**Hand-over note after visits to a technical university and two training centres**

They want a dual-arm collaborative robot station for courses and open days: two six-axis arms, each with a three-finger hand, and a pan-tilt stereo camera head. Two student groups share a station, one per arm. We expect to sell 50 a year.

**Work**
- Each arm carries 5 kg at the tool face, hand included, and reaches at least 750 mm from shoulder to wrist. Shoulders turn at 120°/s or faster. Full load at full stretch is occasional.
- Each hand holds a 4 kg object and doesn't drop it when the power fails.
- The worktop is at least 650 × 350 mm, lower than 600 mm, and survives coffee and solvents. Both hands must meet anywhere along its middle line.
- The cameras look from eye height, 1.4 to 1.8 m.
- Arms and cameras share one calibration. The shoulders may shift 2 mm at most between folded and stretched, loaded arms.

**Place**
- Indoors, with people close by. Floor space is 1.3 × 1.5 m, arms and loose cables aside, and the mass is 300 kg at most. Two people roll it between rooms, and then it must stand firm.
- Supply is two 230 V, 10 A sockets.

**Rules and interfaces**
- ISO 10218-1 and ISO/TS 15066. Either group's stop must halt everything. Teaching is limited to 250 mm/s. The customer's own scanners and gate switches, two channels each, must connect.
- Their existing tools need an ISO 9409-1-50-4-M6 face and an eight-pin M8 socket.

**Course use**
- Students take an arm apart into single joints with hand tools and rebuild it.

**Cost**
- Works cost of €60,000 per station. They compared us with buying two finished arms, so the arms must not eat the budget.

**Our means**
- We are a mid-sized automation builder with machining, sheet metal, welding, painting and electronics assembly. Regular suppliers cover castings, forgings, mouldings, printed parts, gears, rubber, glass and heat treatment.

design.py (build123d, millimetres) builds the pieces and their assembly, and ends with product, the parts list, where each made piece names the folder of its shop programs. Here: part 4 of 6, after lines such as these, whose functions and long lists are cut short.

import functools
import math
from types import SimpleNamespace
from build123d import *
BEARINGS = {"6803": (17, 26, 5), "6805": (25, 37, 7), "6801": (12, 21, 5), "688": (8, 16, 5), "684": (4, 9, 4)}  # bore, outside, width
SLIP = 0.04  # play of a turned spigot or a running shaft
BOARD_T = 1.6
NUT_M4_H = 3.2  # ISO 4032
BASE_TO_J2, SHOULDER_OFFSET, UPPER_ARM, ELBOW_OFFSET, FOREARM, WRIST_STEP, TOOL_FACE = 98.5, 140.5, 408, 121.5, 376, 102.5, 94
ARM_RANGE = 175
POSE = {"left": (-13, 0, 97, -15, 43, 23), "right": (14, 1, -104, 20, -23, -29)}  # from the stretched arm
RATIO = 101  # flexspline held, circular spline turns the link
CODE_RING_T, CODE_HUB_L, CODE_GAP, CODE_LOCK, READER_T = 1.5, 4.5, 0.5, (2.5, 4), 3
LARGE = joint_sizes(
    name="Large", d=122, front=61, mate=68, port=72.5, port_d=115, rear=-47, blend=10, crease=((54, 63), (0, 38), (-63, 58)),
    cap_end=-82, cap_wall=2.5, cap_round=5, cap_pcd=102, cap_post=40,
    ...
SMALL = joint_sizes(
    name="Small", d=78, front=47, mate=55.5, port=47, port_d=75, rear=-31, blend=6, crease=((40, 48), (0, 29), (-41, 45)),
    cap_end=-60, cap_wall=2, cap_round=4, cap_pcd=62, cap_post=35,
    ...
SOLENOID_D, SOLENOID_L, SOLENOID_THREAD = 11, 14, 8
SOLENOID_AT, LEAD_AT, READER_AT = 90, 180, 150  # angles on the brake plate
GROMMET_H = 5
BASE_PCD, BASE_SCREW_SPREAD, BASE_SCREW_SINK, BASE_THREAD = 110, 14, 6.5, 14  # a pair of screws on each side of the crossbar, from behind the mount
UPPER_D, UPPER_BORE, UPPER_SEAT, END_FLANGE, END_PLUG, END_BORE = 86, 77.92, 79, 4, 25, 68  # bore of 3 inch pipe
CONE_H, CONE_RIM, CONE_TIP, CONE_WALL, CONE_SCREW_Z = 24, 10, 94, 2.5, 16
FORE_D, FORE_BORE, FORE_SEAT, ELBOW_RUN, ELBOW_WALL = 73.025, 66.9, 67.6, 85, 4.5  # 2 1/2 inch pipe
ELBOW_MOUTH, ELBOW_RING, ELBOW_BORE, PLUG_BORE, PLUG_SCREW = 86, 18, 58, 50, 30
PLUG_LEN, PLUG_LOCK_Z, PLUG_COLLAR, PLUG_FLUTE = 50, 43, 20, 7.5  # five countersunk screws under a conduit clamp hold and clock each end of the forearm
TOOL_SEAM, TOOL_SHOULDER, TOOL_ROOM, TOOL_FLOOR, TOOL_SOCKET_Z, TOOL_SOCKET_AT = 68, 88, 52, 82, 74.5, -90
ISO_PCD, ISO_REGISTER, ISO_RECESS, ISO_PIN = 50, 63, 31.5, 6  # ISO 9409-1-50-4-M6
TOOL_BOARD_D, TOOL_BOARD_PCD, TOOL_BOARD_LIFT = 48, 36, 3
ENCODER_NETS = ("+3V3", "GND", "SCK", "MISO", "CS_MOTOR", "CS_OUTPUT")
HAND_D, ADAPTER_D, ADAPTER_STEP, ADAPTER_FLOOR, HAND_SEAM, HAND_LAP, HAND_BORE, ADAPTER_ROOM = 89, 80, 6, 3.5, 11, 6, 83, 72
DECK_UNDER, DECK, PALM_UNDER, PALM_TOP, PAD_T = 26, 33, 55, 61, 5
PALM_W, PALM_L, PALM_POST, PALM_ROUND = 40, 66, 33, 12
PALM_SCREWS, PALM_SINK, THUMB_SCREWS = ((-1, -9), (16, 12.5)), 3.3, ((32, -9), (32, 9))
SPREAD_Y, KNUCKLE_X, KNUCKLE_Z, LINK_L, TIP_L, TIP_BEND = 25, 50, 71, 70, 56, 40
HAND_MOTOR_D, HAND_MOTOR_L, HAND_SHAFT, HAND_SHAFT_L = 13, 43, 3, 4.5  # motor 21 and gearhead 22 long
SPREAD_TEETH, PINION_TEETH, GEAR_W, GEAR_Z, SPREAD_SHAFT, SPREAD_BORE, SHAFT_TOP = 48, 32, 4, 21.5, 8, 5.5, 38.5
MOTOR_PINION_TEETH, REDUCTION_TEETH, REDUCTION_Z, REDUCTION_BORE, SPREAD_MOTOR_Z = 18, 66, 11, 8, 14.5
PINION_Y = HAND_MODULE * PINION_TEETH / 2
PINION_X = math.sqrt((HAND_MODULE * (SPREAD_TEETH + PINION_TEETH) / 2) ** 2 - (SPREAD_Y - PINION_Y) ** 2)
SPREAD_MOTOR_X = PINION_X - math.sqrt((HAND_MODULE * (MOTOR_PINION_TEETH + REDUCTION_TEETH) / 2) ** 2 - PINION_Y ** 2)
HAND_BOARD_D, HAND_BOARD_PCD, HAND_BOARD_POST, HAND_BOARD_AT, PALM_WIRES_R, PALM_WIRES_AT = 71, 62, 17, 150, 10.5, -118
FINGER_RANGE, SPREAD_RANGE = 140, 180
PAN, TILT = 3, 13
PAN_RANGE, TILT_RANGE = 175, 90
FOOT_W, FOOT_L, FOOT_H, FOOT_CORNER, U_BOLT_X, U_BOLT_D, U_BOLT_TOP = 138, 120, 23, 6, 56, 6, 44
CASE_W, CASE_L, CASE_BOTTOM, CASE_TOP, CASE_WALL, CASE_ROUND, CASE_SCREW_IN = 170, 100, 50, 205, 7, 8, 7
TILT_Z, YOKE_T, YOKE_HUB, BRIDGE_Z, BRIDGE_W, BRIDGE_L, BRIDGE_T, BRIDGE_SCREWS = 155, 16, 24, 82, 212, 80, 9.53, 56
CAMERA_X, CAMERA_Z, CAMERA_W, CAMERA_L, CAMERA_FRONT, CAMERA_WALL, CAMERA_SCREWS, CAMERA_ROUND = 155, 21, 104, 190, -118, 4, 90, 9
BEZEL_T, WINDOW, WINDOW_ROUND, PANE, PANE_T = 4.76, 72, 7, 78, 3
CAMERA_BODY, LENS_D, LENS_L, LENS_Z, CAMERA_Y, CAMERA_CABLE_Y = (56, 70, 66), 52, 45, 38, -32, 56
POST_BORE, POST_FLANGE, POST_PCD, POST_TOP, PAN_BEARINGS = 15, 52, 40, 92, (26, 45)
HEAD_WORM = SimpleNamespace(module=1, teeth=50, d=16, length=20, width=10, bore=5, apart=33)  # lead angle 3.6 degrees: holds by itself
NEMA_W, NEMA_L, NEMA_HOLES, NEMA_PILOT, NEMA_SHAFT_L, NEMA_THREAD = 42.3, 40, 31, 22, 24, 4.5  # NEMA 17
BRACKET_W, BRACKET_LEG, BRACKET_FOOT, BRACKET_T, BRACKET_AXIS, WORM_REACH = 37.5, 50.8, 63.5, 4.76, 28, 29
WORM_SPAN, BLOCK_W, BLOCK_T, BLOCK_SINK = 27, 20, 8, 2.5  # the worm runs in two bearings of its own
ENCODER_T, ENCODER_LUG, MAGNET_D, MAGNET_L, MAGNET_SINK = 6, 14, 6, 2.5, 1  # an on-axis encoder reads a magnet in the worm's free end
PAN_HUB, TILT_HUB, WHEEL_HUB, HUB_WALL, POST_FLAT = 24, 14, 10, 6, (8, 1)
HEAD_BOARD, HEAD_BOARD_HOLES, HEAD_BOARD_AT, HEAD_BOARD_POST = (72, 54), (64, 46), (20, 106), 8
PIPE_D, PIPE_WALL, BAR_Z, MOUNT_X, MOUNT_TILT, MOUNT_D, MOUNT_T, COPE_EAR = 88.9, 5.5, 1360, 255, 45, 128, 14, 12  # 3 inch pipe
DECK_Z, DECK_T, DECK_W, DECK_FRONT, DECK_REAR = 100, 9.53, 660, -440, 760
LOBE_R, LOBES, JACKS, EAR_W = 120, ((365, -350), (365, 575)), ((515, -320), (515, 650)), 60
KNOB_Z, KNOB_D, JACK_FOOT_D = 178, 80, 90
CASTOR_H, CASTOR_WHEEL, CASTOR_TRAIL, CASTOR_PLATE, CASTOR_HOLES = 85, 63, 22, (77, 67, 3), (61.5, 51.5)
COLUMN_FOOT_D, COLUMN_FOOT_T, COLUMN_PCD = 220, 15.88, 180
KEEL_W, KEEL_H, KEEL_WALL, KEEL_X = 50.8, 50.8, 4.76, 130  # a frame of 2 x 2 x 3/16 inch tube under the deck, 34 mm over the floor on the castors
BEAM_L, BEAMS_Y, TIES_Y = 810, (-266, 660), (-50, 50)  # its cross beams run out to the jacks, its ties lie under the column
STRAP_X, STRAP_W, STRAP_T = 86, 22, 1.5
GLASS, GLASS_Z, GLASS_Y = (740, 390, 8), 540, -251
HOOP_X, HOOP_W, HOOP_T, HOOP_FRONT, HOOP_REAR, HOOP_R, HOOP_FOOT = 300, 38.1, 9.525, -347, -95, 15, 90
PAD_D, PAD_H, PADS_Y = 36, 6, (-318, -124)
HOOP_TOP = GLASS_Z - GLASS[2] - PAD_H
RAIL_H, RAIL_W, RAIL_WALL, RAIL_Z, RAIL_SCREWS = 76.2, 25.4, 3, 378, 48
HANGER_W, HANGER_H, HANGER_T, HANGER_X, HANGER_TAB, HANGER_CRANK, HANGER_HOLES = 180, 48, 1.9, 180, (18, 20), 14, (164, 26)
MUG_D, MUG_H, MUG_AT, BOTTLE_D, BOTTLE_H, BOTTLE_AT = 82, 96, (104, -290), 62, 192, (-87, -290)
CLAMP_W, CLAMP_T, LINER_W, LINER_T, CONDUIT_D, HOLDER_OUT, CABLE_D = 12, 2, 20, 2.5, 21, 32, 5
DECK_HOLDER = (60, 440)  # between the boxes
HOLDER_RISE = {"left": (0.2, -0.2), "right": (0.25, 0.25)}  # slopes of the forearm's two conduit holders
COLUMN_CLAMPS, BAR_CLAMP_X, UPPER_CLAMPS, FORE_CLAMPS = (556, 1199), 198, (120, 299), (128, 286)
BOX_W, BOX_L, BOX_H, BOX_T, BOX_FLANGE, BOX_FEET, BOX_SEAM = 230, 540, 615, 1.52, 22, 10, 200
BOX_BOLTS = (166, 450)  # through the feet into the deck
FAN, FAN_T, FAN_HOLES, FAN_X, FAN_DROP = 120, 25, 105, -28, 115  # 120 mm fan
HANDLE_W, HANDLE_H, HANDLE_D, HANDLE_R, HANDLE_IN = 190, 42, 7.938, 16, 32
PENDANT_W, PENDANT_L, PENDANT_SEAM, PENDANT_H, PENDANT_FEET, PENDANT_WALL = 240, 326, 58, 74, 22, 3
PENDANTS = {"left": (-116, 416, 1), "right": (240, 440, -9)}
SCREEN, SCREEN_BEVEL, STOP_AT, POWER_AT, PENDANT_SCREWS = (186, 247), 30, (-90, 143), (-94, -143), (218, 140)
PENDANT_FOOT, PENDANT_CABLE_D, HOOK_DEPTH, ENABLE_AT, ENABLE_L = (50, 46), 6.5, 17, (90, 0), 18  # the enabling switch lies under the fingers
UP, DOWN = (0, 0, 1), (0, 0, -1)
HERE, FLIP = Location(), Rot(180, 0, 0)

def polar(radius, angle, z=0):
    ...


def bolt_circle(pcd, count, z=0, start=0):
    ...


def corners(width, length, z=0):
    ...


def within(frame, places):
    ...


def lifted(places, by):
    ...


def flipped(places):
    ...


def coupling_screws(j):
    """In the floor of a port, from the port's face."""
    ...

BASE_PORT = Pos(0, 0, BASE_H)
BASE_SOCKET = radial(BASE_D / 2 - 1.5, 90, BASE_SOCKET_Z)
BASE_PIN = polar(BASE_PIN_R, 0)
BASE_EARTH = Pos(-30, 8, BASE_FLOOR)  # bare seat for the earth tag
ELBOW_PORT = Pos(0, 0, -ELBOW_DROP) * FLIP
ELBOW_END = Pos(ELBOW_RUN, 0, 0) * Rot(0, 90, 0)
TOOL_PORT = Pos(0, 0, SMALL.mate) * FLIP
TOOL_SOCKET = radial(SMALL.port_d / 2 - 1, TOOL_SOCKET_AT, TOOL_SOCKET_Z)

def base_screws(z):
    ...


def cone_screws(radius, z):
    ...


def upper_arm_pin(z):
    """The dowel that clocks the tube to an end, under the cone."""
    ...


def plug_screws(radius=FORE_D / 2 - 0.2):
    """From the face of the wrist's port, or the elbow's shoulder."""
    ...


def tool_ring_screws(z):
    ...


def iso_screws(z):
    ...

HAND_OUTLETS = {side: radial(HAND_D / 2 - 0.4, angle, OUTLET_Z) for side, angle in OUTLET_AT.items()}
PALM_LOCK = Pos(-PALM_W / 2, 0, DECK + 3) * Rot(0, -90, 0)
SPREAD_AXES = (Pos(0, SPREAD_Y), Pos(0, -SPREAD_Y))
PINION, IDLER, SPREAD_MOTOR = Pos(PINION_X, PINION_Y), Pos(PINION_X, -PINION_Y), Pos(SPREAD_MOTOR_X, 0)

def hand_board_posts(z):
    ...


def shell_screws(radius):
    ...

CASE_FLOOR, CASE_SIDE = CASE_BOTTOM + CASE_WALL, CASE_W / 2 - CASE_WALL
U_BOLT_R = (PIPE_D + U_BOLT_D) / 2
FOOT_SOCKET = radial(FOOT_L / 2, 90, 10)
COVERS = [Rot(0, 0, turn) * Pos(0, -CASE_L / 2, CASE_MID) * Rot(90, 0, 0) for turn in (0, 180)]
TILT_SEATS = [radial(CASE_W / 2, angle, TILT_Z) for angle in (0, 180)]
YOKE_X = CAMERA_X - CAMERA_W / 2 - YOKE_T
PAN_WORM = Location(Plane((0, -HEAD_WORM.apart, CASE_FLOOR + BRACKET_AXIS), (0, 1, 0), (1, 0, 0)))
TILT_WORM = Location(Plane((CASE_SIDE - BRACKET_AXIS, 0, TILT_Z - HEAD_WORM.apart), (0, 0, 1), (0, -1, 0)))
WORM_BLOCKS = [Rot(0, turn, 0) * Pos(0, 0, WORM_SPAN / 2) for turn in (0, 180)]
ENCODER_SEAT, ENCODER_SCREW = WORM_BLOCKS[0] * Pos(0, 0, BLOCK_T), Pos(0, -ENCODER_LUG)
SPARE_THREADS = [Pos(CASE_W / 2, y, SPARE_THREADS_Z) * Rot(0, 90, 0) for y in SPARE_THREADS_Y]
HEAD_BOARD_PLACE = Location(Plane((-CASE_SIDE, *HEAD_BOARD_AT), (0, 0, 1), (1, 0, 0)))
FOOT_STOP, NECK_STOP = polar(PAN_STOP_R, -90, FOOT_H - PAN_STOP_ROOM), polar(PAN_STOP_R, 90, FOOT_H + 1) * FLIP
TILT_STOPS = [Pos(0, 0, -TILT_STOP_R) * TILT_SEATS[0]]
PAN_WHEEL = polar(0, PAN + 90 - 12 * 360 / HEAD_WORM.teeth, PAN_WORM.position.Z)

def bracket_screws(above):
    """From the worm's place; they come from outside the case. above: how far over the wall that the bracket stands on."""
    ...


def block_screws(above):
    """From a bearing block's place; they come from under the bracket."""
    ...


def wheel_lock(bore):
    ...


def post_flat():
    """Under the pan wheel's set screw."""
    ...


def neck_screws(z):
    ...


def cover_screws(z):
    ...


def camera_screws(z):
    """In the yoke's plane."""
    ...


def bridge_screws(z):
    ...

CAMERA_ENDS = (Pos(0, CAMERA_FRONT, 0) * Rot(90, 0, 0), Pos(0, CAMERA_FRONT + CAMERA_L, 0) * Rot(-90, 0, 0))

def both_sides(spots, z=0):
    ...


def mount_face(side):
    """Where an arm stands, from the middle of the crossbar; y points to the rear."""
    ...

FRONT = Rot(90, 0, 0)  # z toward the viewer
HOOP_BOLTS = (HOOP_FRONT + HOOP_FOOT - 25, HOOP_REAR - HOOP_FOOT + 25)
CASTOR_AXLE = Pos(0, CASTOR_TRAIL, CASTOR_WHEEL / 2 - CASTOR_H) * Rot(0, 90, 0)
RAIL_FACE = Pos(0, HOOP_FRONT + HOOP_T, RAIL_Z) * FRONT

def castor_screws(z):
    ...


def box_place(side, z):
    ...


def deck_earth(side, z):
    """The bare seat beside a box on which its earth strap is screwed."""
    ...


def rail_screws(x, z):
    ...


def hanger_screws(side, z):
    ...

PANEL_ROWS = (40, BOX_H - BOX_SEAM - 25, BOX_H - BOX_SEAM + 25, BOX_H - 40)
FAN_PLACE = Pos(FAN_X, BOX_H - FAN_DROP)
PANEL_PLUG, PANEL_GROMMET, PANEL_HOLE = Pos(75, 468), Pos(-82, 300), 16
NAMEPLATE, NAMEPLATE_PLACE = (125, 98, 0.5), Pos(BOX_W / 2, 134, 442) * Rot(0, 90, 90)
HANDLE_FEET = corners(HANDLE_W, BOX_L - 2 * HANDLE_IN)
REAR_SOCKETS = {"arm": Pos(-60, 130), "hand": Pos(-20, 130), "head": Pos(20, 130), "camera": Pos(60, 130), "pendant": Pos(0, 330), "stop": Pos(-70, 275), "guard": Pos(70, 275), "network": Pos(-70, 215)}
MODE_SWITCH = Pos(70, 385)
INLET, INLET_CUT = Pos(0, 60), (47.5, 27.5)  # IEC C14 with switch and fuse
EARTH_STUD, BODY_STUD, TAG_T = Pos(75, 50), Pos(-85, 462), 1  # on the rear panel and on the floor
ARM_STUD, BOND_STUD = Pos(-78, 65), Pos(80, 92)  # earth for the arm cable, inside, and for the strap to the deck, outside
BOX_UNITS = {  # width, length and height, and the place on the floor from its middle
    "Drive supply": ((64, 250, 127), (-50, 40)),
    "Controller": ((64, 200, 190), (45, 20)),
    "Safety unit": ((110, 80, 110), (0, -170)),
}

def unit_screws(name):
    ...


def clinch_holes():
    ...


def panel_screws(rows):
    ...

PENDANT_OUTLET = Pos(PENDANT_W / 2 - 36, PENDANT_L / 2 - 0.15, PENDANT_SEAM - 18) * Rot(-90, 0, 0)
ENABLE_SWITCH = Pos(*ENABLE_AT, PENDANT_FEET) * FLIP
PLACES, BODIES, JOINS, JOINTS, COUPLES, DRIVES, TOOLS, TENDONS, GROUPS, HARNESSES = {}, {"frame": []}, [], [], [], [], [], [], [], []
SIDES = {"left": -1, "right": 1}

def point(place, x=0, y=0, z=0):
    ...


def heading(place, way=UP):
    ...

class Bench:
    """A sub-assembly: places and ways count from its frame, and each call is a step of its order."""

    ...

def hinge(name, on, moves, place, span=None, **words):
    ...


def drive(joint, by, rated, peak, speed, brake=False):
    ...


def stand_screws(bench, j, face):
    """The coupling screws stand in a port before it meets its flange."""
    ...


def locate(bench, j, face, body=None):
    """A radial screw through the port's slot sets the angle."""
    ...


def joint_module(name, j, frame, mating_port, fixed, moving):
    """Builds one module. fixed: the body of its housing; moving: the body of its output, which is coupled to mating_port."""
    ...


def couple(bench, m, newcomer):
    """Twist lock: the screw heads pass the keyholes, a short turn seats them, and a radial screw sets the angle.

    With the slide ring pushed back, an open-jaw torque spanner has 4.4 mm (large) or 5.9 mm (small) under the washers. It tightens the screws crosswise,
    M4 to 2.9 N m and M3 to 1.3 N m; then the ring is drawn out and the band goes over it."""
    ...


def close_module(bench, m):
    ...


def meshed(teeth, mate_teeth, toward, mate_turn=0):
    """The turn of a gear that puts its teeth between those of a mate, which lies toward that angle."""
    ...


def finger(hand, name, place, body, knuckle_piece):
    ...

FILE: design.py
def mount_hand(bench, side, frame, body):
    h = Bench(f"{side} hand", frame, body)
    adapter = h.sub("adapter")
    adapter.put("Dowel 6x12", polar(ISO_PCD / 2, 0, -6), DOWN, 30, press=adapter.put("Hand adapter"))
    bench.take(adapter, heading(frame), 60)
    bench.screws("ISO7380", 6, 10, within(frame, iso_screws(ADAPTER_FLOOR)), body)

    h.side, h.shell = side, h.put(f"{side.title()} hand shell")
    h.each("Spread bush", lifted(SPREAD_AXES, DECK_UNDER), 30, press=h.shell)
    h.socket, = h.each("Hand socket", [HAND_OUTLETS[side]], 20)
    h.fingers, gears = [], []
    for number, axis in enumerate(SPREAD_AXES, 1):
        swing = f"{side} spread {number}"
        base = finger(h, f"{side} finger {number}", axis * Rot(0, 0, 180), swing, "Spread knuckle")
        base.shaft = base.put("Spread shaft", way=DOWN, travel=30, press=base.knuckle)
        h.take(base, travel=60)
        toward = math.degrees(math.atan2((PINION_Y - SPREAD_Y) * (3 - 2 * number), PINION_X))
        mesh = meshed(SPREAD_TEETH, PINION_TEETH, toward, (number - 1) * 180 / PINION_TEETH)
        gears.append(h.put("Spread gear", axis * polar(0, mesh, GEAR_Z), DOWN, 30, swing, press=base.shaft))
        hinge(swing, body, swing, frame * axis * (FLIP if number == 1 else HERE), (0, SPREAD_RANGE))
        h.fingers.append(base)
    h.fingers.append(finger(h, f"{side} thumb", HERE, body, "Thumb knuckle"))
    h.take(h.fingers[2], travel=60)

    motor_body, pinion_body, idler_body = [f"{side} spread {name}" for name in ("motor", "pinion", "idler")]
    palm = h.sub("palm")
    h.palm = palm.put("Palm")
    motor_place = SPREAD_MOTOR * Pos(0, 0, SPREAD_MOTOR_Z) * FLIP
    h.motor, spindle = palm.step([palm.copy("Hand motor", motor_place), palm.copy("Hand motor shaft", motor_place, motor_body)], DOWN, 50)
    palm.screws("ISO4026", 3, 3, [PALM_LOCK * Pos(0, 0, 3 - PALM_W / 2 - SPREAD_MOTOR_X + (HAND_MOTOR_D - SLIP) / 2)], travel=20)
    h.take(palm, travel=90)
    h.screws("ISO4762", 3, 12, flipped([Pos(*spot, DECK_UNDER + PALM_SINK) for spot in PALM_SCREWS] + [Pos(*spot, DECK_UNDER) for spot in THUMB_SCREWS]), travel=40)
    for base, axis in zip(h.fingers, SPREAD_AXES):
        h.each("Dowel 4x12", [axis * Pos(0, 0, PALM_TOP - 12.5)], 70, base.body, press=base.knuckle)
    h.put("Palm pad", Pos(0, 0, PALM_TOP), travel=70, glue=h.palm)
    idler = h.put("Spread idler", IDLER * polar(0, 180 / PINION_TEETH, GEAR_Z), DOWN, 30, idler_body)
    h.each("Idler screw", [IDLER * Pos(0, 0, DECK_UNDER) * FLIP], 30)
    cluster = h.sub("cluster", pinion_body, PINION)
    pinion = cluster.put("Spread pinion", Pos(0, 0, GEAR_Z))
    mesh = meshed(REDUCTION_TEETH, MOTOR_PINION_TEETH, math.degrees(math.atan2(-PINION_Y, SPREAD_MOTOR_X - PINION_X)))
    reduction = cluster.put("Spread reduction gear", polar(0, mesh, REDUCTION_Z), DOWN, 20, press=pinion)
    h.take(cluster, DOWN, 30)
    h.each("Pinion screw", [PINION * Pos(0, 0, DECK_UNDER) * FLIP], 30)
    first = h.put("Spread motor pinion", SPREAD_MOTOR * Pos(0, 0, REDUCTION_Z), DOWN, 30, motor_body, glue=spindle)
    h.posts = h.each(f"Standoff M2.5x{HAND_BOARD_POST}", hand_board_posts(DECK_UNDER), 30)
    h.board = h.put("Hand board", Pos(0, 0, DECK_UNDER - HAND_BOARD_POST - BOARD_T), DOWN, 30)
    h.screws("ISO7045", 2.5, 6, hand_board_posts(DECK_UNDER - HAND_BOARD_POST - BOARD_T), travel=20)
    hinge(motor_body, body, motor_body, frame * SPREAD_MOTOR)
    hinge(pinion_body, body, pinion_body, frame * PINION)
    hinge(idler_body, body, idler_body, frame * IDLER)
    step_up = SPREAD_TEETH / PINION_TEETH
    COUPLES.extend([{"follows": pinion_body, "drive": f"{side} spread 1", "ratio": step_up, "between": [pinion, gears[0]]},
                    {"follows": motor_body, "drive": pinion_body, "ratio": -REDUCTION_TEETH / MOTOR_PINION_TEETH, "between": [first, reduction]},
                    {"follows": idler_body, "drive": pinion_body, "ratio": -1, "between": [idler, pinion]},
                    {"follows": f"{side} spread 2", "drive": idler_body, "ratio": -1 / step_up, "between": [gears[1], idler]}])
    drive(f"{side} spread 1", [h.motor, spindle], 0.38, 0.6, 360)

    bench.take(h, heading(frame), 60)
    bench.screws("ISO7380", 3, 8, within(frame, shell_screws(HAND_D / 2)), body, 20)
    return h


def build_arm(station, side, mount):
    """An arm is built, wired and calibrated on the bench, and goes onto the pedestal in one piece."""
    q, bench = POSE[side], Bench(f"{side} arm", HERE, "frame")
    shoulder, upper, fore, wrist1, wrist2, tool = [f"{side} {link}" for link in ("shoulder", "upper arm", "forearm", "wrist 1", "wrist 2", "tool")]
    f1 = mount * Pos(0, 0, BASE_TO_J2) * Rot(0, 0, q[0] + 90 - 90 * SIDES[side]) * FLIP
    f2 = f1 * Pos(SHOULDER_OFFSET, 0, 0) * Rot(0, -90, 0) * Rot(0, 0, 180 + q[1])
    f3 = f2 * Pos(UPPER_ARM, 0, 0) * Rot(0, 0, 180)
    bend = f3 * Pos(0, 0, ELBOW_OFFSET) * Rot(0, 0, 180 + q[2])
    f4 = bend * Pos(FOREARM, 0, 0) * Rot(0, 180, 0)
    f5 = f4 * polar(0, 180 + q[3], WRIST_STEP) * Rot(0, 90, 0)
    f6 = f5 * polar(0, 180 + q[4], WRIST_STEP) * Rot(0, 90, 0)
    end = f6 * Rot(0, 0, 180 + q[5])
    layout = ((LARGE, f1, mount * BASE_PORT, shoulder, "frame"), (LARGE, f2, f1 * LARGE.port_face, upper, shoulder), (LARGE, f3, bend * ELBOW_PORT, upper, fore),
              (SMALL, f4, f5 * SMALL.port_face, fore, wrist1), (SMALL, f5, f6 * SMALL.port_face, wrist1, wrist2), (SMALL, f6, end * TOOL_PORT, wrist2, tool))
    modules = m1, m2, m3, m4, m5, m6 = [joint_module(f"{side} J{k}", *row) for k, row in enumerate(layout, 1)]
    for m, angle in zip(modules, q):
        on, moves = (m.moving, m.body) if m in (m1, m2) else (m.body, m.moving)
        hinge(m.name, on, moves, m.frame * (FLIP if m is m1 else HERE), (-ARM_RANGE - angle, ARM_RANGE - angle))
        hinge(f"{m.name} rotor", m.body, f"{m.name} rotor", m.frame)
        COUPLES.append({"follows": f"{m.name} rotor", "drive": m.name, "ratio": -RATIO if m is m2 else RATIO, "between": [m.cam, m.hat if moves == m.body else m.spline], "unit": True})
        drive(m.name, [m.stator, m.rotor], m.j.rated, m.j.peak, m.j.speed, brake=True)
    for m in (m1, m5, m6):
        stand_screws(m, m.j, m.j.port_face)
    plugs = [m.each("Upper arm end", [LARGE.port_face])[0] for m in (m2, m3)]
    for m in (m2, m3):
        m.screws("ISO4762", 4, 16, within(LARGE.port_face, lifted(coupling_screws(LARGE), LARGE.spigot_h + END_FLANGE)))
        locate(m, LARGE, LARGE.port_face)
    arm = SimpleNamespace(side=side, modules=modules, mount=mount, bend=bend, end=end, plugs=plugs)

    base = Bench(f"{side} base", mount, "frame")
    arm.base = base.put("Arm base")
    arm.socket, = base.each("Arm line socket", [BASE_SOCKET], 30)
    arm.earth, = base.screws("ISO7380", 4, 8, lifted([BASE_EARTH], TAG_T), travel=40)
    stand_screws(base, LARGE, BASE_PORT)
    bench.take(base, heading(mount), 60)
    couple(bench, m1, m1)
    couple(bench, m2, m2)

    ports = (f2 * LARGE.port_face, f3 * LARGE.port_face)
    arm.upper, = bench.each("Upper arm tube", lifted(ports[:1], END_FLANGE), 60, upper, glue=plugs)
    bench.take(m3, heading(ports[0]), 60)
    for place, plug in zip(ports, plugs):
        bench.each("Dowel 4x10", [place * upper_arm_pin(CONE_SCREW_Z) * Pos(0, 0, -10.2)], 30, upper, press=plug)
        for half in (place, place * Rot(0, 0, 180)):
            bench.put("Cone half", half, heading(half, (0, 1, 0)), 70, upper)
        bench.screws("ISO4762", 3, 12, within(place, cone_screws(UPPER_D / 2 + 3, CONE_SCREW_Z)), upper, 30)

    elbow = Bench(f"{side} elbow", bend, fore)
    arm.elbow = elbow.put("Elbow")
    stand_screws(elbow, LARGE, ELBOW_PORT)
    couple(bench, m3, elbow)
    arm.fore, = bench.each("Forearm tube", [bend * ELBOW_END], 60, fore, glue=arm.elbow)
    bench.screws("ISO10642", 3, 8, within(bend * ELBOW_END, plug_screws()), fore, 20)
    arm.fore_end, = m4.each("Forearm end", [SMALL.port_face], 40)
    m4.screws("ISO4762", 3, PLUG_SCREW, within(SMALL.port_face, lifted(coupling_screws(SMALL), SMALL.spigot_h + PLUG_COLLAR)))
    locate(m4, SMALL, SMALL.port_face)
    bench.take(m4, heading(bend, (1, 0, 0)), 60)
    bench.screws("ISO10642", 3, 10, within(f4 * SMALL.port_face, plug_screws()), fore, 20)
    couple(bench, m4, m5)
    couple(bench, m5, m6)

    nose = Bench(f"{side} tool end", end, tool)
    nose.put("Tool flange")
    posts = flipped(bolt_circle(TOOL_BOARD_PCD, 2, TOOL_FLOOR))
    nose.each("Spacer 3", posts, 30)
    arm.tool_board, = nose.each("Tool board", [Pos(0, 0, TOOL_FLOOR - TOOL_BOARD_LIFT) * FLIP], 30)
    nose.screws("ISO7045", 2, 8, lifted(posts, TOOL_BOARD_LIFT + BOARD_T))
    arm.tool_socket, = nose.each("Tool socket", [TOOL_SOCKET], 30)
    nose.put("Tool ring", way=DOWN)
    nose.screws("ISO4762", 2.5, 10, tool_ring_screws(SMALL.flange_face + 3))
    stand_screws(nose, SMALL, TOOL_PORT)
    couple(bench, m6, nose)
    for m in modules:
        close_module(bench, m)

    station.each("Dowel 6x12", [mount * BASE_PIN * Pos(0, 0, -6)], 30, press=f"Arm mount-{1 if side == 'left' else 2}")
    station.take(bench, heading(mount), 60)
    station.screws("ISO4762", 6, 20, within(mount, base_screws(BASE_SCREW_SINK - MOUNT_T)), travel=40)
    arm.hand = mount_hand(station, side, end * Pos(0, 0, TOOL_FACE), tool)
    TOOLS.append({"on": arm.hand.palm, "at": point(arm.hand.frame, z=PALM_TOP + PAD_T), "payload_kg": 4})
    return arm

def build_head(bench):
    top = Pos(0, 0, BAR_Z + PIPE_D / 2)
    pan = Rot(0, 0, PAN)
    head = Bench("head", top, "frame")
    head.foot = head.put("Head foot")
    head.socket, = head.each("Head line socket", [FOOT_SOCKET], 30)
    head.post = head.put("Pan post")
    head.screws("ISO4762", 4, 12, bolt_circle(POST_PCD, 4, FOOT_H - 4, 45), travel=100)
    head.each("Dowel 3x10", [FOOT_STOP * Pos(0, 0, -6)], 30, press=head.foot)
    low = head.bearing("6805", Pos(0, 0, PAN_BEARINGS[0]), UP, "frame", "pan")
    head.put("Pan spacer")
    neck = head.sub("neck", "pan", pan)
    ring = neck.put("Head neck", press=low[1])
    neck.each("Dowel 3x10", [NECK_STOP * Pos(0, 0, -6)], 30, press=ring)
    head.take(neck)
    high = head.bearing("6805", Pos(0, 0, PAN_BEARINGS[1]), UP, "frame", "pan")
    JOINS.extend([rings[0], head.post, "press"] for rings in (low, high))

    case = head.sub("case", "pan", pan)
    head.case = case.put("Head case")
    case.each("Dowel 4x10", lifted(TILT_STOPS, -5.5), 20, press=head.case)
    posts = within(HEAD_BOARD_PLACE, corners(*HEAD_BOARD_HOLES))
    case.each(f"Standoff M2.5x{HEAD_BOARD_POST}", posts, 20)
    head.board, = case.each("Head board", [HEAD_BOARD_PLACE * Pos(0, 0, HEAD_BOARD_POST)], 20)
    case.screws("ISO7045", 2.5, 6, lifted(posts, HEAD_BOARD_POST + BOARD_T), travel=20)
    axle = Pos(0, 0, TILT_Z) * Rot(TILT, 0, 0) * Rot(0, 90, 0) * Rot(0, 0, 90)
    shaft = case.copy("Tilt shaft", axle, "tilt")
    seats = {"tilt": Pos(TILT_WORM.position.X, 0, TILT_Z) * Rot(0, 90, 0), "pan": PAN_WHEEL}
    wheels = {"tilt": case.put("Tilt wheel", seats["tilt"], (0, -1, 0), 90, "tilt", press=shaft)}
    case.step([shaft], (-1, 0, 0), 220)
    case.screws("ISO4026", 5, HUB_WALL, [seats["tilt"] * wheel_lock(TILT_HUB)], "tilt", 15)
    for seat in TILT_SEATS:
        inner, _ = case.bearing("6801", seat * FLIP, heading(seat), "tilt", "pan", 40)
        JOINS.append([inner, shaft, "press"])
    wheels["pan"] = head.copy("Pan wheel", seats["pan"])

    hinge("pan", "frame", "pan", top, (-PAN_RANGE - PAN, PAN_RANGE - PAN))
    hinge("tilt", "pan", "tilt", case.frame * axle, (-TILT_RANGE - TILT, TILT_RANGE - TILT))
    head.motors = {}
    for name, place, path in (("pan", PAN_WORM, [(-70, 0, 0)]), ("tilt", TILT_WORM, [(-5, 0, 0), (0, 0, -110)])):
        unit = case.sub(f"{name} drive", place=place)
        unit.put("Motor bracket")
        spindle = unit.sub("spindle")
        screw = spindle.put("Head worm", body=f"{name} worm")
        for block in WORM_BLOCKS:
            inner, _ = spindle.bearing("688", block, heading(block), f"{name} worm", "pan", 20)
            JOINS.append([inner, screw, "press"])
        spindle.each("Encoder magnet", lifted(WORM_BLOCKS[:1], BEARINGS["688"][2] - MAGNET_SINK), 20, f"{name} worm", glue=screw)
        spindle.each("Worm block", WORM_BLOCKS, 20)
        unit.take(spindle, (0, 1, 0), 60)
        unit.screws("ISO7380", 4, 10, [screw for block in WORM_BLOCKS for screw in within(block, block_screws(BLOCK_SINK))], travel=20)
        face = Pos(0, 0, -WORM_REACH)
        parts = unit.step([unit.copy("Stepper", face), unit.copy("Stepper shaft", face, f"{name} worm")], DOWN, 60)
        unit.screws("ISO4762", 3, 8, corners(NEMA_HOLES, NEMA_HOLES, BRACKET_T - WORM_REACH))
        encoder = unit.put("Worm encoder", ENCODER_SEAT, travel=20)
        unit.screws("ISO4762", 3, 8, [ENCODER_SEAT * ENCODER_SCREW * Pos(0, 0, 2)], travel=20)
        case.take(unit, path=[heading(place, move) for move in path])
        case.screws("ISO10642", 4, 12, within(place, bracket_screws(0.2 - CASE_WALL)), travel=20)
        hinge(f"{name} worm", "pan", f"{name} worm", unit.frame)
        COUPLES.append({"follows": f"{name} worm", "drive": name, "ratio": HEAD_WORM.teeth, "between": [screw, wheels[name]]})
        drive(name, parts, 5, 8, 35)
        head.motors[name] = (parts[0], encoder, unit.frame)
    case.screws("ISO7380", 4, 8, SPARE_THREADS, travel=20)
    head.take(case)
    head.screws("ISO4762", 5, 16, within(pan, neck_screws(CASE_FLOOR)), "pan", 30)
    helix = math.pi * HEAD_WORM.teeth * HEAD_WORM.d
    head.step([wheels["pan"]], path=[(0, 0, 42), heading(pan, (0, 90, 0))], lead=round(helix), at=point(top))  # it slides on by hand, and its set screw holds it
    head.screws("ISO4026", 5, HUB_WALL, [post_flat() * Pos(0, 0, HUB_WALL)], travel=15)
    head.wheel = wheels["pan"]
    for cover in within(pan, COVERS):
        head.each("Head cover", [cover], 60, "pan")
        head.screws("ISO7045", 4, 16, within(cover, cover_screws(9)), "pan", 40)

    head.panned, head.tilted = case.frame, case.frame * Pos(0, 0, TILT_Z) * Rot(TILT, 0, 0)
    tilt, head.cameras = top.inverse() * head.tilted, {}
    for side, sign in SIDES.items():
        eye = Bench(f"{side} eye", head.tilted * Pos(sign * CAMERA_X, 0, CAMERA_Z), "tilt")
        eye.put(f"{side.title()} camera case")
        yoke = Location(Plane((-sign * (CAMERA_W / 2 + YOKE_T), 0, -CAMERA_Z), (0, sign, 0), (sign, 0, 0)))
        eye.put("Head yoke", yoke, (-sign, 0, 0), 30)
        eye.screws("ISO4762", 5, 20, within(yoke, flipped(camera_screws(8))), travel=40)
        eye.each("Lock nut M5", within(yoke, camera_screws(YOKE_T + CAMERA_WALL)), 20)
        eye.grommet = eye.put("Camera grommet", Pos(0, CAMERA_CABLE_Y, -CAMERA_W / 2), DOWN, 20)
        stand = Pos(0, CAMERA_Y, CAMERA_WALL - CAMERA_W / 2)
        eye.camera, _ = eye.step([eye.copy("Camera", stand), eye.copy("Camera lens", stand * Pos(0, -CAMERA_BODY[1] / 2, LENS_Z) * FRONT)], (0, -1, 0))
        eye.each("Camera screw", [Pos(0, CAMERA_Y, -CAMERA_W / 2) * FLIP], 20)
        window = eye.sub("window", place=CAMERA_ENDS[0])
        bezel = window.put("Camera bezel")
        window.put("Camera pane", way=DOWN, travel=20, glue=bezel)
        eye.take(window, (0, -1, 0), 30)
        eye.each("Camera back", CAMERA_ENDS[1:], 30)
        for end in CAMERA_ENDS:
            eye.screws("ISO7045", 3, 10, within(end, corners(CAMERA_SCREWS, CAMERA_SCREWS, BEZEL_T)), travel=20)
        head.take(eye, heading(tilt, (sign, 0, 0)), 40)
        head.screws("ISO4026", 5, 12, [tilt * Pos(sign * (YOKE_X + YOKE_T / 2), 0, -17) * FLIP], "tilt", 25)
        head.cameras[side] = eye
    bridge = tilt * Pos(0, 0, BRIDGE_Z)
    head.each("Head bridge", [bridge], 40, "tilt")
    head.screws("ISO7380", 5, 16, within(bridge, bridge_screws(BRIDGE_T)), "tilt", 30)

    bench.take(head)
    bench.step([bench.copy("U bolt", Pos(sign * U_BOLT_X, 0, BAR_Z)) for sign in (-1, 1)], path=[(0, 0, -150), (0, -600, 0)])
    for place in within(top, corners(2 * U_BOLT_X, 2 * U_BOLT_R, FOOT_H)):
        bench.put("Nut M6", place, path=[(0, 0, U_BOLT_TOP - FOOT_H + 0.3), (math.copysign(60, place.position.X), 0, 0)])
    return head


def build_box(bench, side):
    box = Bench(f"{side} box", box_place(side, DECK_Z + BOX_FEET), "frame")
    box.side, middle = side, Pos(0, BOX_L / 2, 0)
    box.front, box.rear = Pos(0, BOX_T, 0) * FRONT, Pos(0, BOX_L - BOX_T, 0) * Rot(0, 0, 180) * FRONT
    floor = box.put("Box floor", middle)
    walls = []
    for name, sign in SIDES.items():
        wall = box.sub(f"{name} wall", place=Location(Plane((sign * BOX_W / 2, BOX_L / 2, BOX_H / 2), (0, -sign, 0), (-sign, 0, 0))))
        walls.append(wall.put("Box side", weld=floor))  # spot welds, as those of the lid
        wall.each("Clinch nut M3", flipped(lifted(clinch_holes(), -BOX_T)), 10, press=walls[-1])
        box.take(wall, (sign, 0, 0), 60)
    box.put("Box lid", middle * Pos(0, 0, BOX_H - BOX_T), weld=walls)
    box.each("Nameplate", [NAMEPLATE_PLACE], 10, glue=walls[1])
    box.each("Box handle", [Pos(0, y, BOX_H) for y in (HANDLE_IN, BOX_L - HANDLE_IN)])
    box.screws("ISO7380", 4, 8, flipped(within(middle, lifted(HANDLE_FEET, BOX_H - BOX_T))), travel=20, aside=lambda at: [(-at.X, (at.Y - BOX_L / 2) / 3, 0)])
    box.each("Box foot", flipped(within(middle, corners(*BOX_BOLTS))), 20, glue=floor)
    box.units = {}
    for name, (_, spot) in BOX_UNITS.items():
        place = middle * Pos(*spot)
        box.units[name] = (box.put(name, place * Pos(0, 0, BOX_T), (0, 1 if spot[1] > 0 else -1, 0), 420), box.frame * place * Pos(0, 0, BOX_T))
        box.screws("ISO7380", 4, 8, within(place, unit_screws(name)), travel=20)
    box.body_stud, = box.screws("ISO7045", 4, 12, [BODY_STUD * FLIP], travel=20)
    box.each("Nut M4", [BODY_STUD * Pos(0, 0, BOX_T)], 20)
    back = box.sub("rear", place=box.rear)
    panel = back.put("Box rear")
    box.inlet = back.put("Mains inlet", INLET * Pos(0, 0, BOX_T), travel=40, snap=panel)
    box.sockets = {name: back.put(f"{name.title()} line socket", place * Pos(0, 0, BOX_T), travel=30) for name, place in REAR_SOCKETS.items()}
    back.each("Socket nut", flipped(REAR_SOCKETS.values()), 30)
    back.put("Guard plug", REAR_SOCKETS["guard"] * Pos(0, 0, BOX_T), travel=30)
    box.mode = back.put("Mode switch", MODE_SWITCH * Pos(0, 0, BOX_T), travel=50)
    back.each("Button nut", [MODE_SWITCH * FLIP], 40)
    box.stud, box.arm_stud, box.bond_stud = back.screws("ISO7045", 4, 12, [*lifted([EARTH_STUD, ARM_STUD], BOX_T), BOND_STUD * FLIP], travel=30)
    studs = [*flipped([EARTH_STUD, ARM_STUD]), BOND_STUD * Pos(0, 0, BOX_T)]
    back.each("Nut M4", studs, 30)
    back.each("Lock nut M4", lifted(studs[1:2], NUT_M4_H + TAG_T), 30)
    box.take(back, (0, 1, 0), 60)
    for place in lifted([BODY_STUD * Pos(0, 0, BOX_T), box.rear * EARTH_STUD * FLIP], NUT_M4_H + TAG_T):  # over the earth tags
        box.put("Lock nut M4", place, path=[heading(place, (0, 0, 15)), (0, 0, 300), (0, -BOX_L, 0)])
    box.screws("ISO7045", 3, 6, within(box.rear, panel_screws(PANEL_ROWS)), travel=20)
    vent = box.sub("vent", place=box.front)
    vent.put("Grey blind grommet", PANEL_PLUG, travel=20, snap=vent.put("Box fan panel"))
    box.fan = vent.put("Fan", FAN_PLACE, DOWN, 30)
    vent.put("Fan guard", FAN_PLACE * Pos(0, 0, BOX_T), travel=20)
    vent.screws("ISO7380", 4, 35, within(FAN_PLACE, corners(FAN_HOLES, FAN_HOLES, BOX_T + 4)), travel=40)
    vent.each("Nut M4", flipped(within(FAN_PLACE, corners(FAN_HOLES, FAN_HOLES, -FAN_T))), 10)
    bench.take(box, (0, 1, 0), 700)
    bolts = within(box.frame * middle, corners(*BOX_BOLTS, BOX_T))
    for bolt, spot in zip(bolts, corners(*BOX_BOLTS)):  # through the open front
        moves = [heading(box.frame, move) for move in ((-spot.position.X, 0, 0), (0, -BOX_L / 2 - spot.position.Y - 20, 0))]
        bench.screws("ISO7380", 6, 20, [bolt], travel=380, aside=lambda at: moves)
    box.deck_screw, = bench.screws("ISO7380", 4, 10, [deck_earth(side, DECK_Z + TAG_T)], travel=20)
    bench.each("Lock nut M4", within(box.frame * box.rear, lifted(studs[2:], NUT_M4_H + TAG_T)), 20)
    bench.take(vent, heading(vent.frame), 60)
    bench.each("Blind grommet", [vent.frame * PANEL_GROMMET], 20, snap=bench.each("Box front", [vent.frame]))
    bench.screws("ISO7045", 3, 6, within(vent.frame, panel_screws(PANEL_ROWS)), travel=20)  # on bare seats: they earth the panels

    x, y, turn = PENDANTS[side]
    box.pendant = pendant = Bench(f"{side} pendant", Pos(x, y, DECK_Z + BOX_FEET + BOX_H) * Rot(0, 0, turn), "frame")
    face = pendant.put("Pendant front")
    pendant.each("Insert M3", flipped(corners(*PENDANT_SCREWS, PENDANT_SEAM)), 20, press=face)  # knurled and melted in
    pendant.screen = pendant.put("Touch panel", Pos(0, 0, PENDANT_H - PENDANT_WALL), DOWN, 40, glue=face)
    stop = Pos(*STOP_AT, PENDANT_H)
    pendant.stop, _ = pendant.step([pendant.copy("Stop button", stop), pendant.copy("Stop button head", stop)], travel=50)
    pendant.button = pendant.put("Power button", Pos(*POWER_AT, PENDANT_H), travel=50)
    pendant.each("Button nut", [Pos(*spot, PENDANT_H - PENDANT_WALL) * FLIP for spot in (STOP_AT, POWER_AT)], 40)
    tray = pendant.sub("tray")
    shell = pendant.shell = tray.put("Pendant back")
    pendant.outlet, = tray.each("Cable gland", [PENDANT_OUTLET], 20)
    tray.put("Gland nut", PENDANT_OUTLET * Pos(0, 0, -PENDANT_WALL - 0.3) * FLIP, path=[(0, -10, 0), (0, 0, 40)])
    pendant.enable, = tray.each("Enabling switch", [ENABLE_SWITCH], 30)
    tray.put("Button nut", Pos(*ENABLE_AT, PENDANT_FEET + PENDANT_WALL), travel=50)
    pendant.take(tray, DOWN, 50)
    pendant.screws("ISO7045", 3, 10, flipped(corners(*PENDANT_SCREWS, PENDANT_SEAM - 4)))
    JOINS.append([shell, f"Box lid-{len(PLACES['Box lid'])}", "rests"])
    bench.take(pendant, travel=100)
    return box


def pipe_clamp(bench, size, d, tube, place, outward, body):
    """A lined clamp round z of place, its conduit holder turned toward outward."""
    axis, outward = Vector(heading(place)), Vector(outward)
    place = Location(Plane(place.position, outward - axis * outward.dot(axis), axis))
    liner, = bench.step([bench.copy(f"{size} clamp liner", place, body, clamp=tube)], in_place="wound")  # it comes fitted in the clamp's halves
    out = heading(place, (1, 0, 0))
    over_forearm = [heading(place, (-70, 0, 0)), (0, -600, 900)] if size == "Upper arm" else None
    bench.put(f"{size} clamp back", place, out, 70, body, clamp=liner)
    bench.put(f"{size} clamp front", place * Rot(0, 0, 180), heading(place, (-1, 0, 0)), 70, body, over_forearm, clamp=liner)
    eye = place * Pos(d / 2 + HOLDER_OUT, 0, 0)
    return SimpleNamespace(copy=bench.put("Conduit holder", eye, out, 30, body), place=eye)


def build_pedestal(bench):
    plate = bench.put("Base plate", Pos(0, 0, DECK_Z - DECK_T))
    under = Pos(0, 0, DECK_Z - DECK_T - KEEL_H / 2) * FLIP
    beams = bench.each("Base beam", [Pos(0, y) * under for y in BEAMS_Y], 10, weld=plate)
    keels = bench.each("Base keel", [place * under * Rot(0, 0, 90) for place in both_sides([(KEEL_X, sum(BEAMS_Y) / 2)])], 90, weld=[plate, *beams])
    bench.each("Base tie", [Pos(0, y) * under for y in TIES_Y], 90, weld=[plate, *keels])
    for number, place in enumerate(both_sides(LOBES, DECK_Z - DECK_T), 1):  # at work, the jacks hold the castors off the floor
        fork, wheel = f"castor {number} fork", f"castor {number} wheel"
        bench.step([bench.copy("Castor plate", place), bench.copy("Castor fork", place, fork), bench.copy("Castor wheel", place, wheel)], DOWN, 30)
        hinge(fork, "frame", fork, place, holds_by="load")
        hinge(wheel, fork, wheel, place * CASTOR_AXLE, holds_by="load")
    bench.screws("ISO4762", 8, 12, flipped(castor_screws(DECK_Z - DECK_T - CASTOR_PLATE[2])), travel=14)
    for number, place in enumerate(both_sides(JACKS), 1):
        jack = bench.sub(f"jack {number}", place=place)
        foot = jack.put("Jack foot")
        jack.put("Nut M16", Pos(0, 0, DECK_Z - DECK_T) * FLIP)  # run up against the plate, it shares the load and locks the height
        bench.take(jack, DOWN, 110)
        bench.put("Jack knob", place * Pos(0, 0, KNOB_Z), travel=60, glue=foot)
    tee = Bench("pedestal", Pos(0, 0, BAR_Z), "frame")
    column = tee.put("Column")
    tee.put("Column foot", Pos(0, 0, DECK_Z - BAR_Z), DOWN, weld=column)  # fillet welds all round
    bar = tee.put("Crossbar", weld=column)
    tee.each("Arm mount", [mount_face(sign) for sign in SIDES.values()], weld=bar)
    bench.take(tee)
    bench.screws("ISO4762", 8, 25, bolt_circle(COLUMN_PCD, 6, DECK_Z + COLUMN_FOOT_T, 30), aside=lambda at: [(0, math.copysign(900, at.Y), 0)])


def build_table(bench):
    table = Bench("table", HERE, "frame")
    table.put("Table rail", RAIL_FACE * FLIP)
    for sign in SIDES.values():
        table.put("Table hoop", Pos(sign * HOOP_X, 0, 0), (sign, 0, 0), 60)
        table.screws("ISO7380", 6, 20, within(RAIL_FACE, rail_screws(sign * HOOP_X, HOOP_T)), travel=30)
        table.each("Nut M6", flipped(within(RAIL_FACE, rail_screws(sign * HOOP_X, -RAIL_WALL))), 30)
        table.each("Pendant hanger", [RAIL_FACE * Pos(sign * HANGER_X, 0)], 30)
        table.screws("ISO7380", 4, 10, within(RAIL_FACE, hanger_screws(sign, HANGER_T)), travel=20)
        table.each("Nut M4", flipped(within(RAIL_FACE, hanger_screws(sign, -RAIL_WALL))), 30)
    pads = table.each("Glass pad", both_sides([(HOOP_X, y) for y in PADS_Y], HOOP_TOP), 20)
    bench.take(table, (0, -1, 0), 400)
    feet = both_sides([(HOOP_X, y) for y in HOOP_BOLTS], DECK_Z + HOOP_T)
    bench.each("Washer M8", feet, 20)
    bench.screws("ISO4762", 8, 20, lifted(feet, 1.6), travel=40)
    glass = bench.put("Glass top", Pos(0, GLASS_Y, GLASS_Z), travel=40, rests=pads)  # the cups also hold it down by suction
    bench.put("Mug", Pos(*MUG_AT, GLASS_Z), travel=40, rests=glass)
    bench.step([bench.copy("Bottle", Pos(*BOTTLE_AT, GLASS_Z), rests=glass), bench.copy("Bottle cap", Pos(*BOTTLE_AT, GLASS_Z))], travel=40)


def build_station():
    bench = Bench("station", HERE, "frame")
    build_pedestal(bench)
    behind = (0, 1, 0)
    eye = Pos(*DECK_HOLDER, DECK_Z + HOLDER_OUT - LINER_T - 10) * Rot(0, 0, 85) * Rot(0, -90, 0)
    bench.deck_holder = SimpleNamespace(copy=bench.put("Conduit holder", eye, travel=30), place=eye)
    bench.head = build_head(bench)
    straps = [Pos(sign * STRAP_X, 0, BAR_Z) * Rot(0, 90, 0) for sign in SIDES.values()]
    bench.step([bench.copy("Crossbar strap", place, tie="Crossbar-1") for place in straps], in_place="wound")
    bench.column_holders = [pipe_clamp(bench, "Pipe", PIPE_D, "Column-1", Pos(0, 0, z), (-0.25, 1, 0), "frame") for z in COLUMN_CLAMPS]
    bench.arms, bench.boxes = {}, {}
    for side, sign in SIDES.items():
        arm = bench.arms[side] = build_arm(bench, side, Pos(0, 0, BAR_Z) * mount_face(sign))
        along_x = lambda frame, x: frame * Pos(x, 0, 0) * Rot(0, 90, 0)
        arm.holders = [pipe_clamp(bench, "Pipe", PIPE_D, "Crossbar-1", along_x(polar(0, 90 - 90 * sign, BAR_Z), BAR_CLAMP_X), (0, 1, -0.5), "frame"),
                       *[pipe_clamp(bench, "Upper arm", UPPER_D, arm.upper, along_x(arm.modules[1].frame, x), behind, f"{side} upper arm") for x in UPPER_CLAMPS],
                       *[pipe_clamp(bench, "Forearm", FORE_D, arm.fore, along_x(arm.bend, x), (sign, 0, rise), f"{side} forearm") for x, rise in zip(FORE_CLAMPS, HOLDER_RISE[side])]]
        bench.boxes[side] = build_box(bench, side)
    build_table(bench)
    return bench


# ================================================================ wiring
# Rails, in each control box
#   230 V  6.3 A  fused and switched inlet -> drive supply
#   earth         inlet -> studs of rear panel and floor -> drive supply; the rear panel is the earth bar: a second stud -> contact 5 of the arm cable -> screw in the arm's base,
#                 and a third -> 4 mm2 strap -> deck, to which the column is screwed on bare seats
#   48 V   21 A   drive supply -> safety contactors and 16 A time-lag fuse -> 2.5 mm2 arm cable -> 1.5 mm2 silicone wire (23 A) from board to board, J1 to J3 -> 5 A fuse on J3's board -> AWG22, J4 to the tool
#                 a large joint takes 7.7 A at rated torque and speed, the three wrists and the tool 4 A; the controller times its moves for 20 A (960 W) at most, and 12 A rms over 10 s
#   24 V   10 A   drive supply -> safety contactors -> 3.15 A fuse -> hand (3 A), and 2 A fuse -> head (1.5 A)
#                 drive supply -> controller (1.7 A); its fused outputs -> safety unit and pendant (1 A), camera and fan (0.4 A): 7.6 A in all
#   12 V, 3.3 V   made on each board
# Loads
#   joint motor: bridge on its drive board, phase leads, 6 A at rated torque, 8.2 A at full reach, 14 A peak (large), 1.2 A and 4 A peak (small) | brake: 12 V switch on that board | encoders: its SPI port
#   finger motors, 0.9 A and 1.2 A peak, and spread motor, 0.5 A and 1 A peak: bridges and Hall inputs on the hand board | pan and tilt: stepper drivers and encoder inputs on the head board
#   stop button: two channels, each with its own test pulse -> pendant cable -> safety unit, which has the drives ramp down and 0.5 s later
#     opens the rails of arm, hand and head (stop category 1), so that the brake pins fall in at rest; on a mains failure the drives brake on their own energy
#   mode key -> safety unit. Automatic: the safeguard input must be closed, and the enabling switch is not asked. Teach: the drives run only while the enabling switch
#     is held at its middle, at 250 mm/s, and the safeguard is not asked. Both contacts open or both closed is a stop
#   guard socket -> safety unit: two channels each for a scanner or gate switch and for an outside stop button; a plug bridges them in collaborative work
#     scanners and gate switches connect through the relays of the guard kit, which open the safeguard inputs of both boxes
#   stop link: each safety unit's two dry contacts open with its own stop buttons only, and lie in the other unit's two input loops, so either button stops all 22 drives
#   Ethernet between the boxes: the controllers share images, head angles and arm poses
POWER_NETS, FUSED_NETS, BUS_NETS = ("+48V", "GND"), ("+48V_FUSED>+48V", "GND"), ("CANH", "CANL")
PENDANT_NETS = ("+24V", "GND", "DATA_A", "DATA_B", "TEST_1", "STOP_1", "TEST_2", "STOP_2", "ENABLE_1", "ENABLE_2", "START")
LINK_NETS = tuple(f"{end}_{channel}{lead}" for end in ("OUT", "IN") for channel in "12" for lead in "AB")
GUARD_NETS = tuple(f"{loop}_{channel}{lead}" for loop in ("GUARD", "OUTSIDE_STOP") for channel in "12" for lead in "AB")
MODE_NETS = ("TEST_1", "TEACH", "TEST_2", "AUTOMATIC")
ARM_AMPS, ARM_PEAK, HAND_AMPS = 12, 20, 3
COLOURS = ("red", "black", "blue", "white", "yellow", "green", "brown", "grey", "orange", "violet", "pink")
FREE_LENGTHS = {
    "J1 phases": 100, "J1 brake": 60, "J1 encoder": 100, "J2 phases": 100, "J2 brake": 60, "J2 encoder": 100, "J3 phases": 100, "J3 brake": 60, "J3 encoder": 100, "J4 phases": 65,
    "J4 brake": 50, "J4 encoder": 65, "J5 phases": 65, "J5 brake": 50, "J5 encoder": 65, "J6 phases": 65, "J6 brake": 50, "J6 encoder": 65, "base in power-out tube": 57,
    "base in bus-out tube": 60, "base out power-out board": 59, "base out bus-out board": 34, "base out tube-out board": 150, "J1 in power-in post": 42, "J1 in bus-in post": 40,
    "J1 out power-out board": 59, "J1 out bus-out board": 34, "J1 in post-out tube": 60, "J1 out tube-out board": 150, "J2 in power-in post": 46, "J2 in bus-in post": 40,
    "J2 out power-out post": 50, "J2 out bus-out post": 40, "J2 in post-shoulder": 105, "J2 elbow-out post": 105, "J3 in power-in board": 80, "J3 in bus-in board": 34,
    "J3 out power-out post": 29, "J3 out bus-out post": 33, "J3 in board-in tube": 145, "J3 in tube-elbow": 150, "J3 wrist-out post": 89, "J4 in power-in board": 44,
    "J4 in bus-in board": 30, "J4 out power-out post": 29, "J4 out bus-out post": 33, "J4 in board-in tube": 125, "J4 in tube-out post": 43, "J5 in power-in board": 44,
    "J5 in bus-in board": 30, "J5 out power-out post": 29, "J5 out bus-out post": 33, "J5 in board-in tube": 125, "J5 in tube-out post": 43, "J6 in power-in board": 44,
    "J6 in bus-in board": 30, "J6 out power-in tube": 62, "J6 out bus-in tube": 64, "J6 in board-in tube": 120, "tool socket": 18, "box 48 V": 165, "box 24 V": 190,
    "box 24 V drives": 280, "box arm": 500, "box link": 250, "box pendant": 570, "box stop": 515, "box fan": 410, "box camera": 160, "box network": 135, "box hand safety-fork": 370,
    "box hand data-fork": 115, "box hand fork-socket": 42, "box head safety-fork": 380, "box head data-fork": 125, "box head fork-socket": 42, "box mains inlet-fork": 37,
    "box mains fork-supply": 51, "box mains earth-fork": 80, "box mains fork-body": 90, "box teach box-outlet": 4000, "box teach outlet-jacket": 19, "box teach jacket-fork": 60,
    "head supply": 235, "trunk root-deck": 415, "trunk deck-low": 700, "trunk low-high": 648, "trunk high-crown": 59, "trunk crown-head": 225, "trunk root-head port": 415,
    "trunk root-left arm port": 335, "trunk root-left hand port": 385, "trunk root-left camera port": 485, "trunk left clamp 1-left clamp 2": 660,
    "trunk left clamp 2-left clamp 3": 185, "trunk left clamp 3-left clamp 4": 505, "trunk left clamp 4-left clamp 5": 164, "trunk left clamp 5-left mouth": 690,
    "trunk crown-left arm": 370, "trunk crown-left clamp 1": 230, "trunk left mouth-left hand": 80, "trunk crown-left grommet": 915, "trunk left grommet-left camera": 67,
    "left mains cord": 775, "trunk root-right arm port": 500, "trunk root-right hand port": 450, "trunk root-right camera port": 340, "trunk right clamp 1-right clamp 2": 680,
    "trunk right clamp 2-right clamp 3": 185, "trunk right clamp 3-right clamp 4": 480, "trunk right clamp 4-right clamp 5": 163, "trunk right clamp 5-right mouth": 680,
    "trunk crown-right arm": 400, "trunk crown-right clamp 1": 260, "trunk right mouth-right hand": 95, "trunk crown-right grommet": 1050, "trunk right grommet-right camera": 67,
    "right mains cord": 1165, "stop link": 455, "network link": 455, "J2 shoulder-elbow": 400, "J3 elbow-wrist": 370, "base earth": 48, "hand finger 1 board-motor": 50,
    "hand finger 2 board-motor": 50, "hand thumb board-deck": 29, "hand thumb deck-motor": 55, "hand spread board-deck": 29, "hand spread deck-motor": 50,
    "left hand supply board-deck": 50, "left hand supply deck-inlet": 15, "right hand supply board-deck": 55, "right hand supply deck-inlet": 20, "box guard": 495, "box mode": 625,
    "box arm earth": 180, "box strap": 150, "box teach fork-screen": 80, "box teach fork-enable": 130, "box teach fork-stop": 165, "box teach fork-start": 310,
    "head pan motor-fork": 30, "head pan encoder-fork": 90, "head pan fork-board": 50, "head tilt motor-fork": 95, "head tilt encoder-fork": 75, "head tilt fork-board": 50,
}


def way(frame, *spots):
    return [point(frame, *spot) for spot in spots]


def board_end(board, number, **words):
    return {"board": board, "ref": f"J{number}", **words}


def unit_end(copy, by, frame, at, out, row, **words):
    return {"on": copy, "by": by, "at": point(frame, *at), "out": heading(frame, out), "row": heading(frame, row), **words}


def hold(place, **words):
    return {"at": point(place), "along": heading(place), **words}


def breakout(frame, at, along):
    return {"at": point(frame, *at), "along": heading(frame, along)}


def free(name):
    """Both arms share a length unless each has its own."""
    return FREE_LENGTHS.get(name) or FREE_LENGTHS.get(name.partition(" ")[2], 0)


def load(net, amps):
    return amps if net[0] == "+" or net.split("_")[-1] in ("GND", *"UVW") or net[-3:] in ("_A1", "_A2", "_B1", "_B2") else 0.05


def wires(nets, start, end, size, amps, colours=COLOURS):
    return [[net, f"{start}.{k}", f"{end}.{k}", f"{size} {colour}", load(net, amps)] for k, (net, colour) in enumerate(zip(nets, colours), 1)]


def cable(kind, d, start, end, nets, amps):
    return {"kind": kind, "d": d, "from": start, "to": end, "cores": [[net, str(k), str(k), "green-yellow" if net == "PE" else colour, load(net, amps)] for k, (net, colour) in enumerate(zip(nets, COLOURS), 1)]}


def lead(name, after, start, end, points, nets, size, amps, **words):
    """A harness from pin to like pin between two ends."""
    HARNESSES.append({"name": name, "after": after, "ends": {"a": start, "b": end}, "runs": [{"via": ["a", free(name), *points, "b"], **words}], "wires": wires(nets, "a", "b", size, amps)})


def earth_lead(name, after, start, end, points, size, pin=1):
    """pin: the contact of a socket on which it starts."""
    contact = {"pins": {str(pin): start["at"]}} if pin > 1 else {}
    HARNESSES.append({"name": name, "after": after, "ends": {"a": start | contact, "b": end}, "runs": [["a", free(name), *points, "b"]], "wires": [["PE", f"a.{pin}", "b.1", f"{size} flex green-yellow"]]})


def arm_end(power, bus, holds, trunk, nets=POWER_NETS):
    """One end of a stage of the arm's harness. power, bus: an end and the points from it to the first hold; trunk: holds and points from there on."""
    return SimpleNamespace(leads={"power": power, "bus": bus}, holds=holds, trunk=trunk, nets=nets)


def bus_plug(board, number):
    return board_end(board, number, keyed="not needed: both sockets are the same bus", fitted_in_place=True)


def tube_way(m, terminal="tube power"):
    """From a drive board, in loops under the cap and out through the wire tube. A tied grommet at each end keeps the twist in the tube."""
    j, f, top = m.j, m.frame, m.j.board_top
    (x, y, facing), bus_y, size = j.sockets[terminal], j.sockets["tube bus"][1], j.sockets["tube bus"][1] / SMALL.sockets["tube bus"][1]
    mouth = f * Pos(x, y, top - 3.5) * Rot(0, 0, facing)
    power = way(mouth, (14, 0, 0), (17, -5 * size, -5 * size)) + way(f * Rot(0, 0, facing), (11 * size, 2, top - 14 * size), (4 * size, 0, top - 14 * size), (0.5, 0, top - 9))
    bus = way(f, (0, bus_y - 1, top - 12), (0, bus_y / 2, top - 16), (0, 1, top - 11))
    holds = {"board": hold(f * Pos(0, 0, top - GROMMET_H + 1.5), tie=m.grommet), "tube": hold(f * Pos(0, 0, j.tube_seat + GROMMET_H + 0.5), tie=m.tube_grommet, after=m.grommet)}
    return arm_end((board_end(m.board, list(j.sockets).index(terminal) + 1, out=heading(mouth, (1, 0, 0))), power), (bus_plug(m.board, 4), bus), holds, ["board", point(f), "tube"],
                   FUSED_NETS if terminal == "wrist power" else POWER_NETS)


def port_way(m):
    """From a drive board to a tie on the standoff at its flat, along the motor case and out through the port's window."""
    j, f, top = m.j, m.frame, m.j.board_top
    (x, y, _), (bus_x, bus_y, _), gap, post = j.sockets["port power"], j.sockets["port bus"], (j.case_d + j.core_d) / 4 - 0.4, j.flat + j.bundle / 2 + 0.5
    power = way(f, ((x + gap) / 2 + 3, y, top - 4), (post + j.bundle - 2.5, y / 2, top - 3))
    bus = way(f, (bus_x + 2, bus_y, top - 12), (post, bus_y - 2, top - 12), (post + 1, bus_y / 2, top - 3))
    trunk = ["post", *way(f, (gap, 0, j.plate_front), (gap, 0, -j.window[2] / 2), ((gap + j.port - j.spigot_h) / 2 - 3, 0, -3))]
    return arm_end((board_end(m.board, 1, out=heading(f, (1, 0, 0))), power), (bus_plug(m.board, 3), bus), {"post": hold(f * Pos(post, 0, j.board + j.bundle + 1.5), tie=m.posts[0])}, trunk)


def measured(name, *via):
    """Puts its free length after each end or hold of a run."""
    stops = [word for word in via if isinstance(word, str)]
    lengths = {start: [free(f"{name} {start}-{end}")] for start, end in zip(stops, stops[1:])}
    return [item for word in via for item in ([word, *lengths.get(word, [])] if isinstance(word, str) else [list(word)])]

def spare_turns(start, end, axis, radius):
    """Two loose turns of wire in a link's tube, between two holds: they let the link part by a hand's width."""
    first, last = [(axis.inverse() * Pos(*place["at"])).position for place in (start, end)]
    angle = math.degrees(math.atan2(first.Y, first.X))
    return [point(axis * polar(radius, angle + 90 * k, first.Z + (last.Z - first.Z) * (k + 1) / 10)) for k in range(1, 8)]


def wire_stage(name, after, start, between, end, size, amps):
    """Power and bus from one board to the next. between: points, and holds as (name, hold)."""
    ends, holds, runs, trunks = {}, dict(word for word in between if isinstance(word, tuple)), [], []
    for label, side in (("in", start), ("out", end)):
        holds |= {f"{label} {key}": value for key, value in side.holds.items()}
        trunks.append([f"{label} {word}" if isinstance(word, str) else word for word in side.trunk])
    trunk = [*trunks[0], *[word[0] if isinstance(word, tuple) else word for word in between], *trunks[1][::-1]]
    for label, side, first in (("in", start, trunk[0]), ("out", end, trunk[-1])):
        for pair, (plug, points) in side.leads.items():
            ends[f"{label} {pair}"] = plug
            runs.append({"via": measured(name, f"{label} {pair}", *points, first), **({"cover": "twisted"} if pair == "bus" else {})})
    cores = wires(start.nets, "in power", "out power", f"{size} silicone", amps) + wires(BUS_NETS, "in bus", "out bus", "AWG26 silicone", amps, COLOURS[2:])
    stops = [k for k, word in enumerate(trunk) if isinstance(word, str)]
    for first, last in zip(stops, stops[1:]):  # taped where it lies still in a link
        runs.append({"via": measured(name, *trunk[first:last + 1]), **({"cover": "tape"} if "on" in holds[trunk[first]] and "on" in holds[trunk[last]] else {})})
    HARNESSES.append({"name": name, "after": after, "ends": ends, "holds": holds, "runs": runs, "wires": cores})  # the bus pair is twisted all along


def wire_module(m):
    j, f = m.j, m.frame
    top, rim, mid = j.board_top, j.board_d / 2 - 2.5, (j.plate_rear + j.board) / 2
    round_by = lambda radius, angle, z: tuple(polar(radius, angle, z).position)
    lead(f"{m.name} phases", m.grommet, unit_end(m.stator, "lead", f, (-j.lead_r, 0, j.plate_rear - 1), DOWN, (1, 0, 0)), board_end(m.board, 5, by="screw", out=heading(f, (0, -1, 0))),
         way(f, round_by(j.lead_r + 1, 190, j.plate_rear - 7), round_by(rim - 4, 220, mid), round_by(rim - 1, 252, mid), (0, -rim - 2, j.board + 2), (0, -rim - 1, top - 2)), "UVW", j.phase_wire, j.amps)
    plug = lambda name, x: [(x, rim, j.board + 2), (x, rim + 0.5, top - 8), ((x + j.sockets[name][0]) / 2, (rim + j.sockets[name][1]) / 2, top - 14)]
    lead(f"{m.name} brake", m.grommet, unit_end(m.solenoid, "lead", f, (0, j.pin_r + SOLENOID_D / 2, j.plate_rear - 6), (0, 1, 0), (1, 0, 0)), board_end(m.board, 6),
         way(f, (1, rim, mid), *plug("brake", 2.5)), ("+12V", "BRAKE"), "AWG28 PTFE", 0.2)
    lead(f"{m.name} encoder", m.grommet, unit_end(m.reader, "lead", f * Rot(0, 0, READER_AT), (j.ring_d / 2 + 7, 0, j.reader - READER_T / 2), (1, 0, 0), UP), board_end(m.board, 7),
         way(f, round_by(rim - 5, 138, mid + 2), round_by(rim - 1, 112, mid), *plug("encoder", -2)), ENCODER_NETS, "AWG30 PTFE", 0.1)
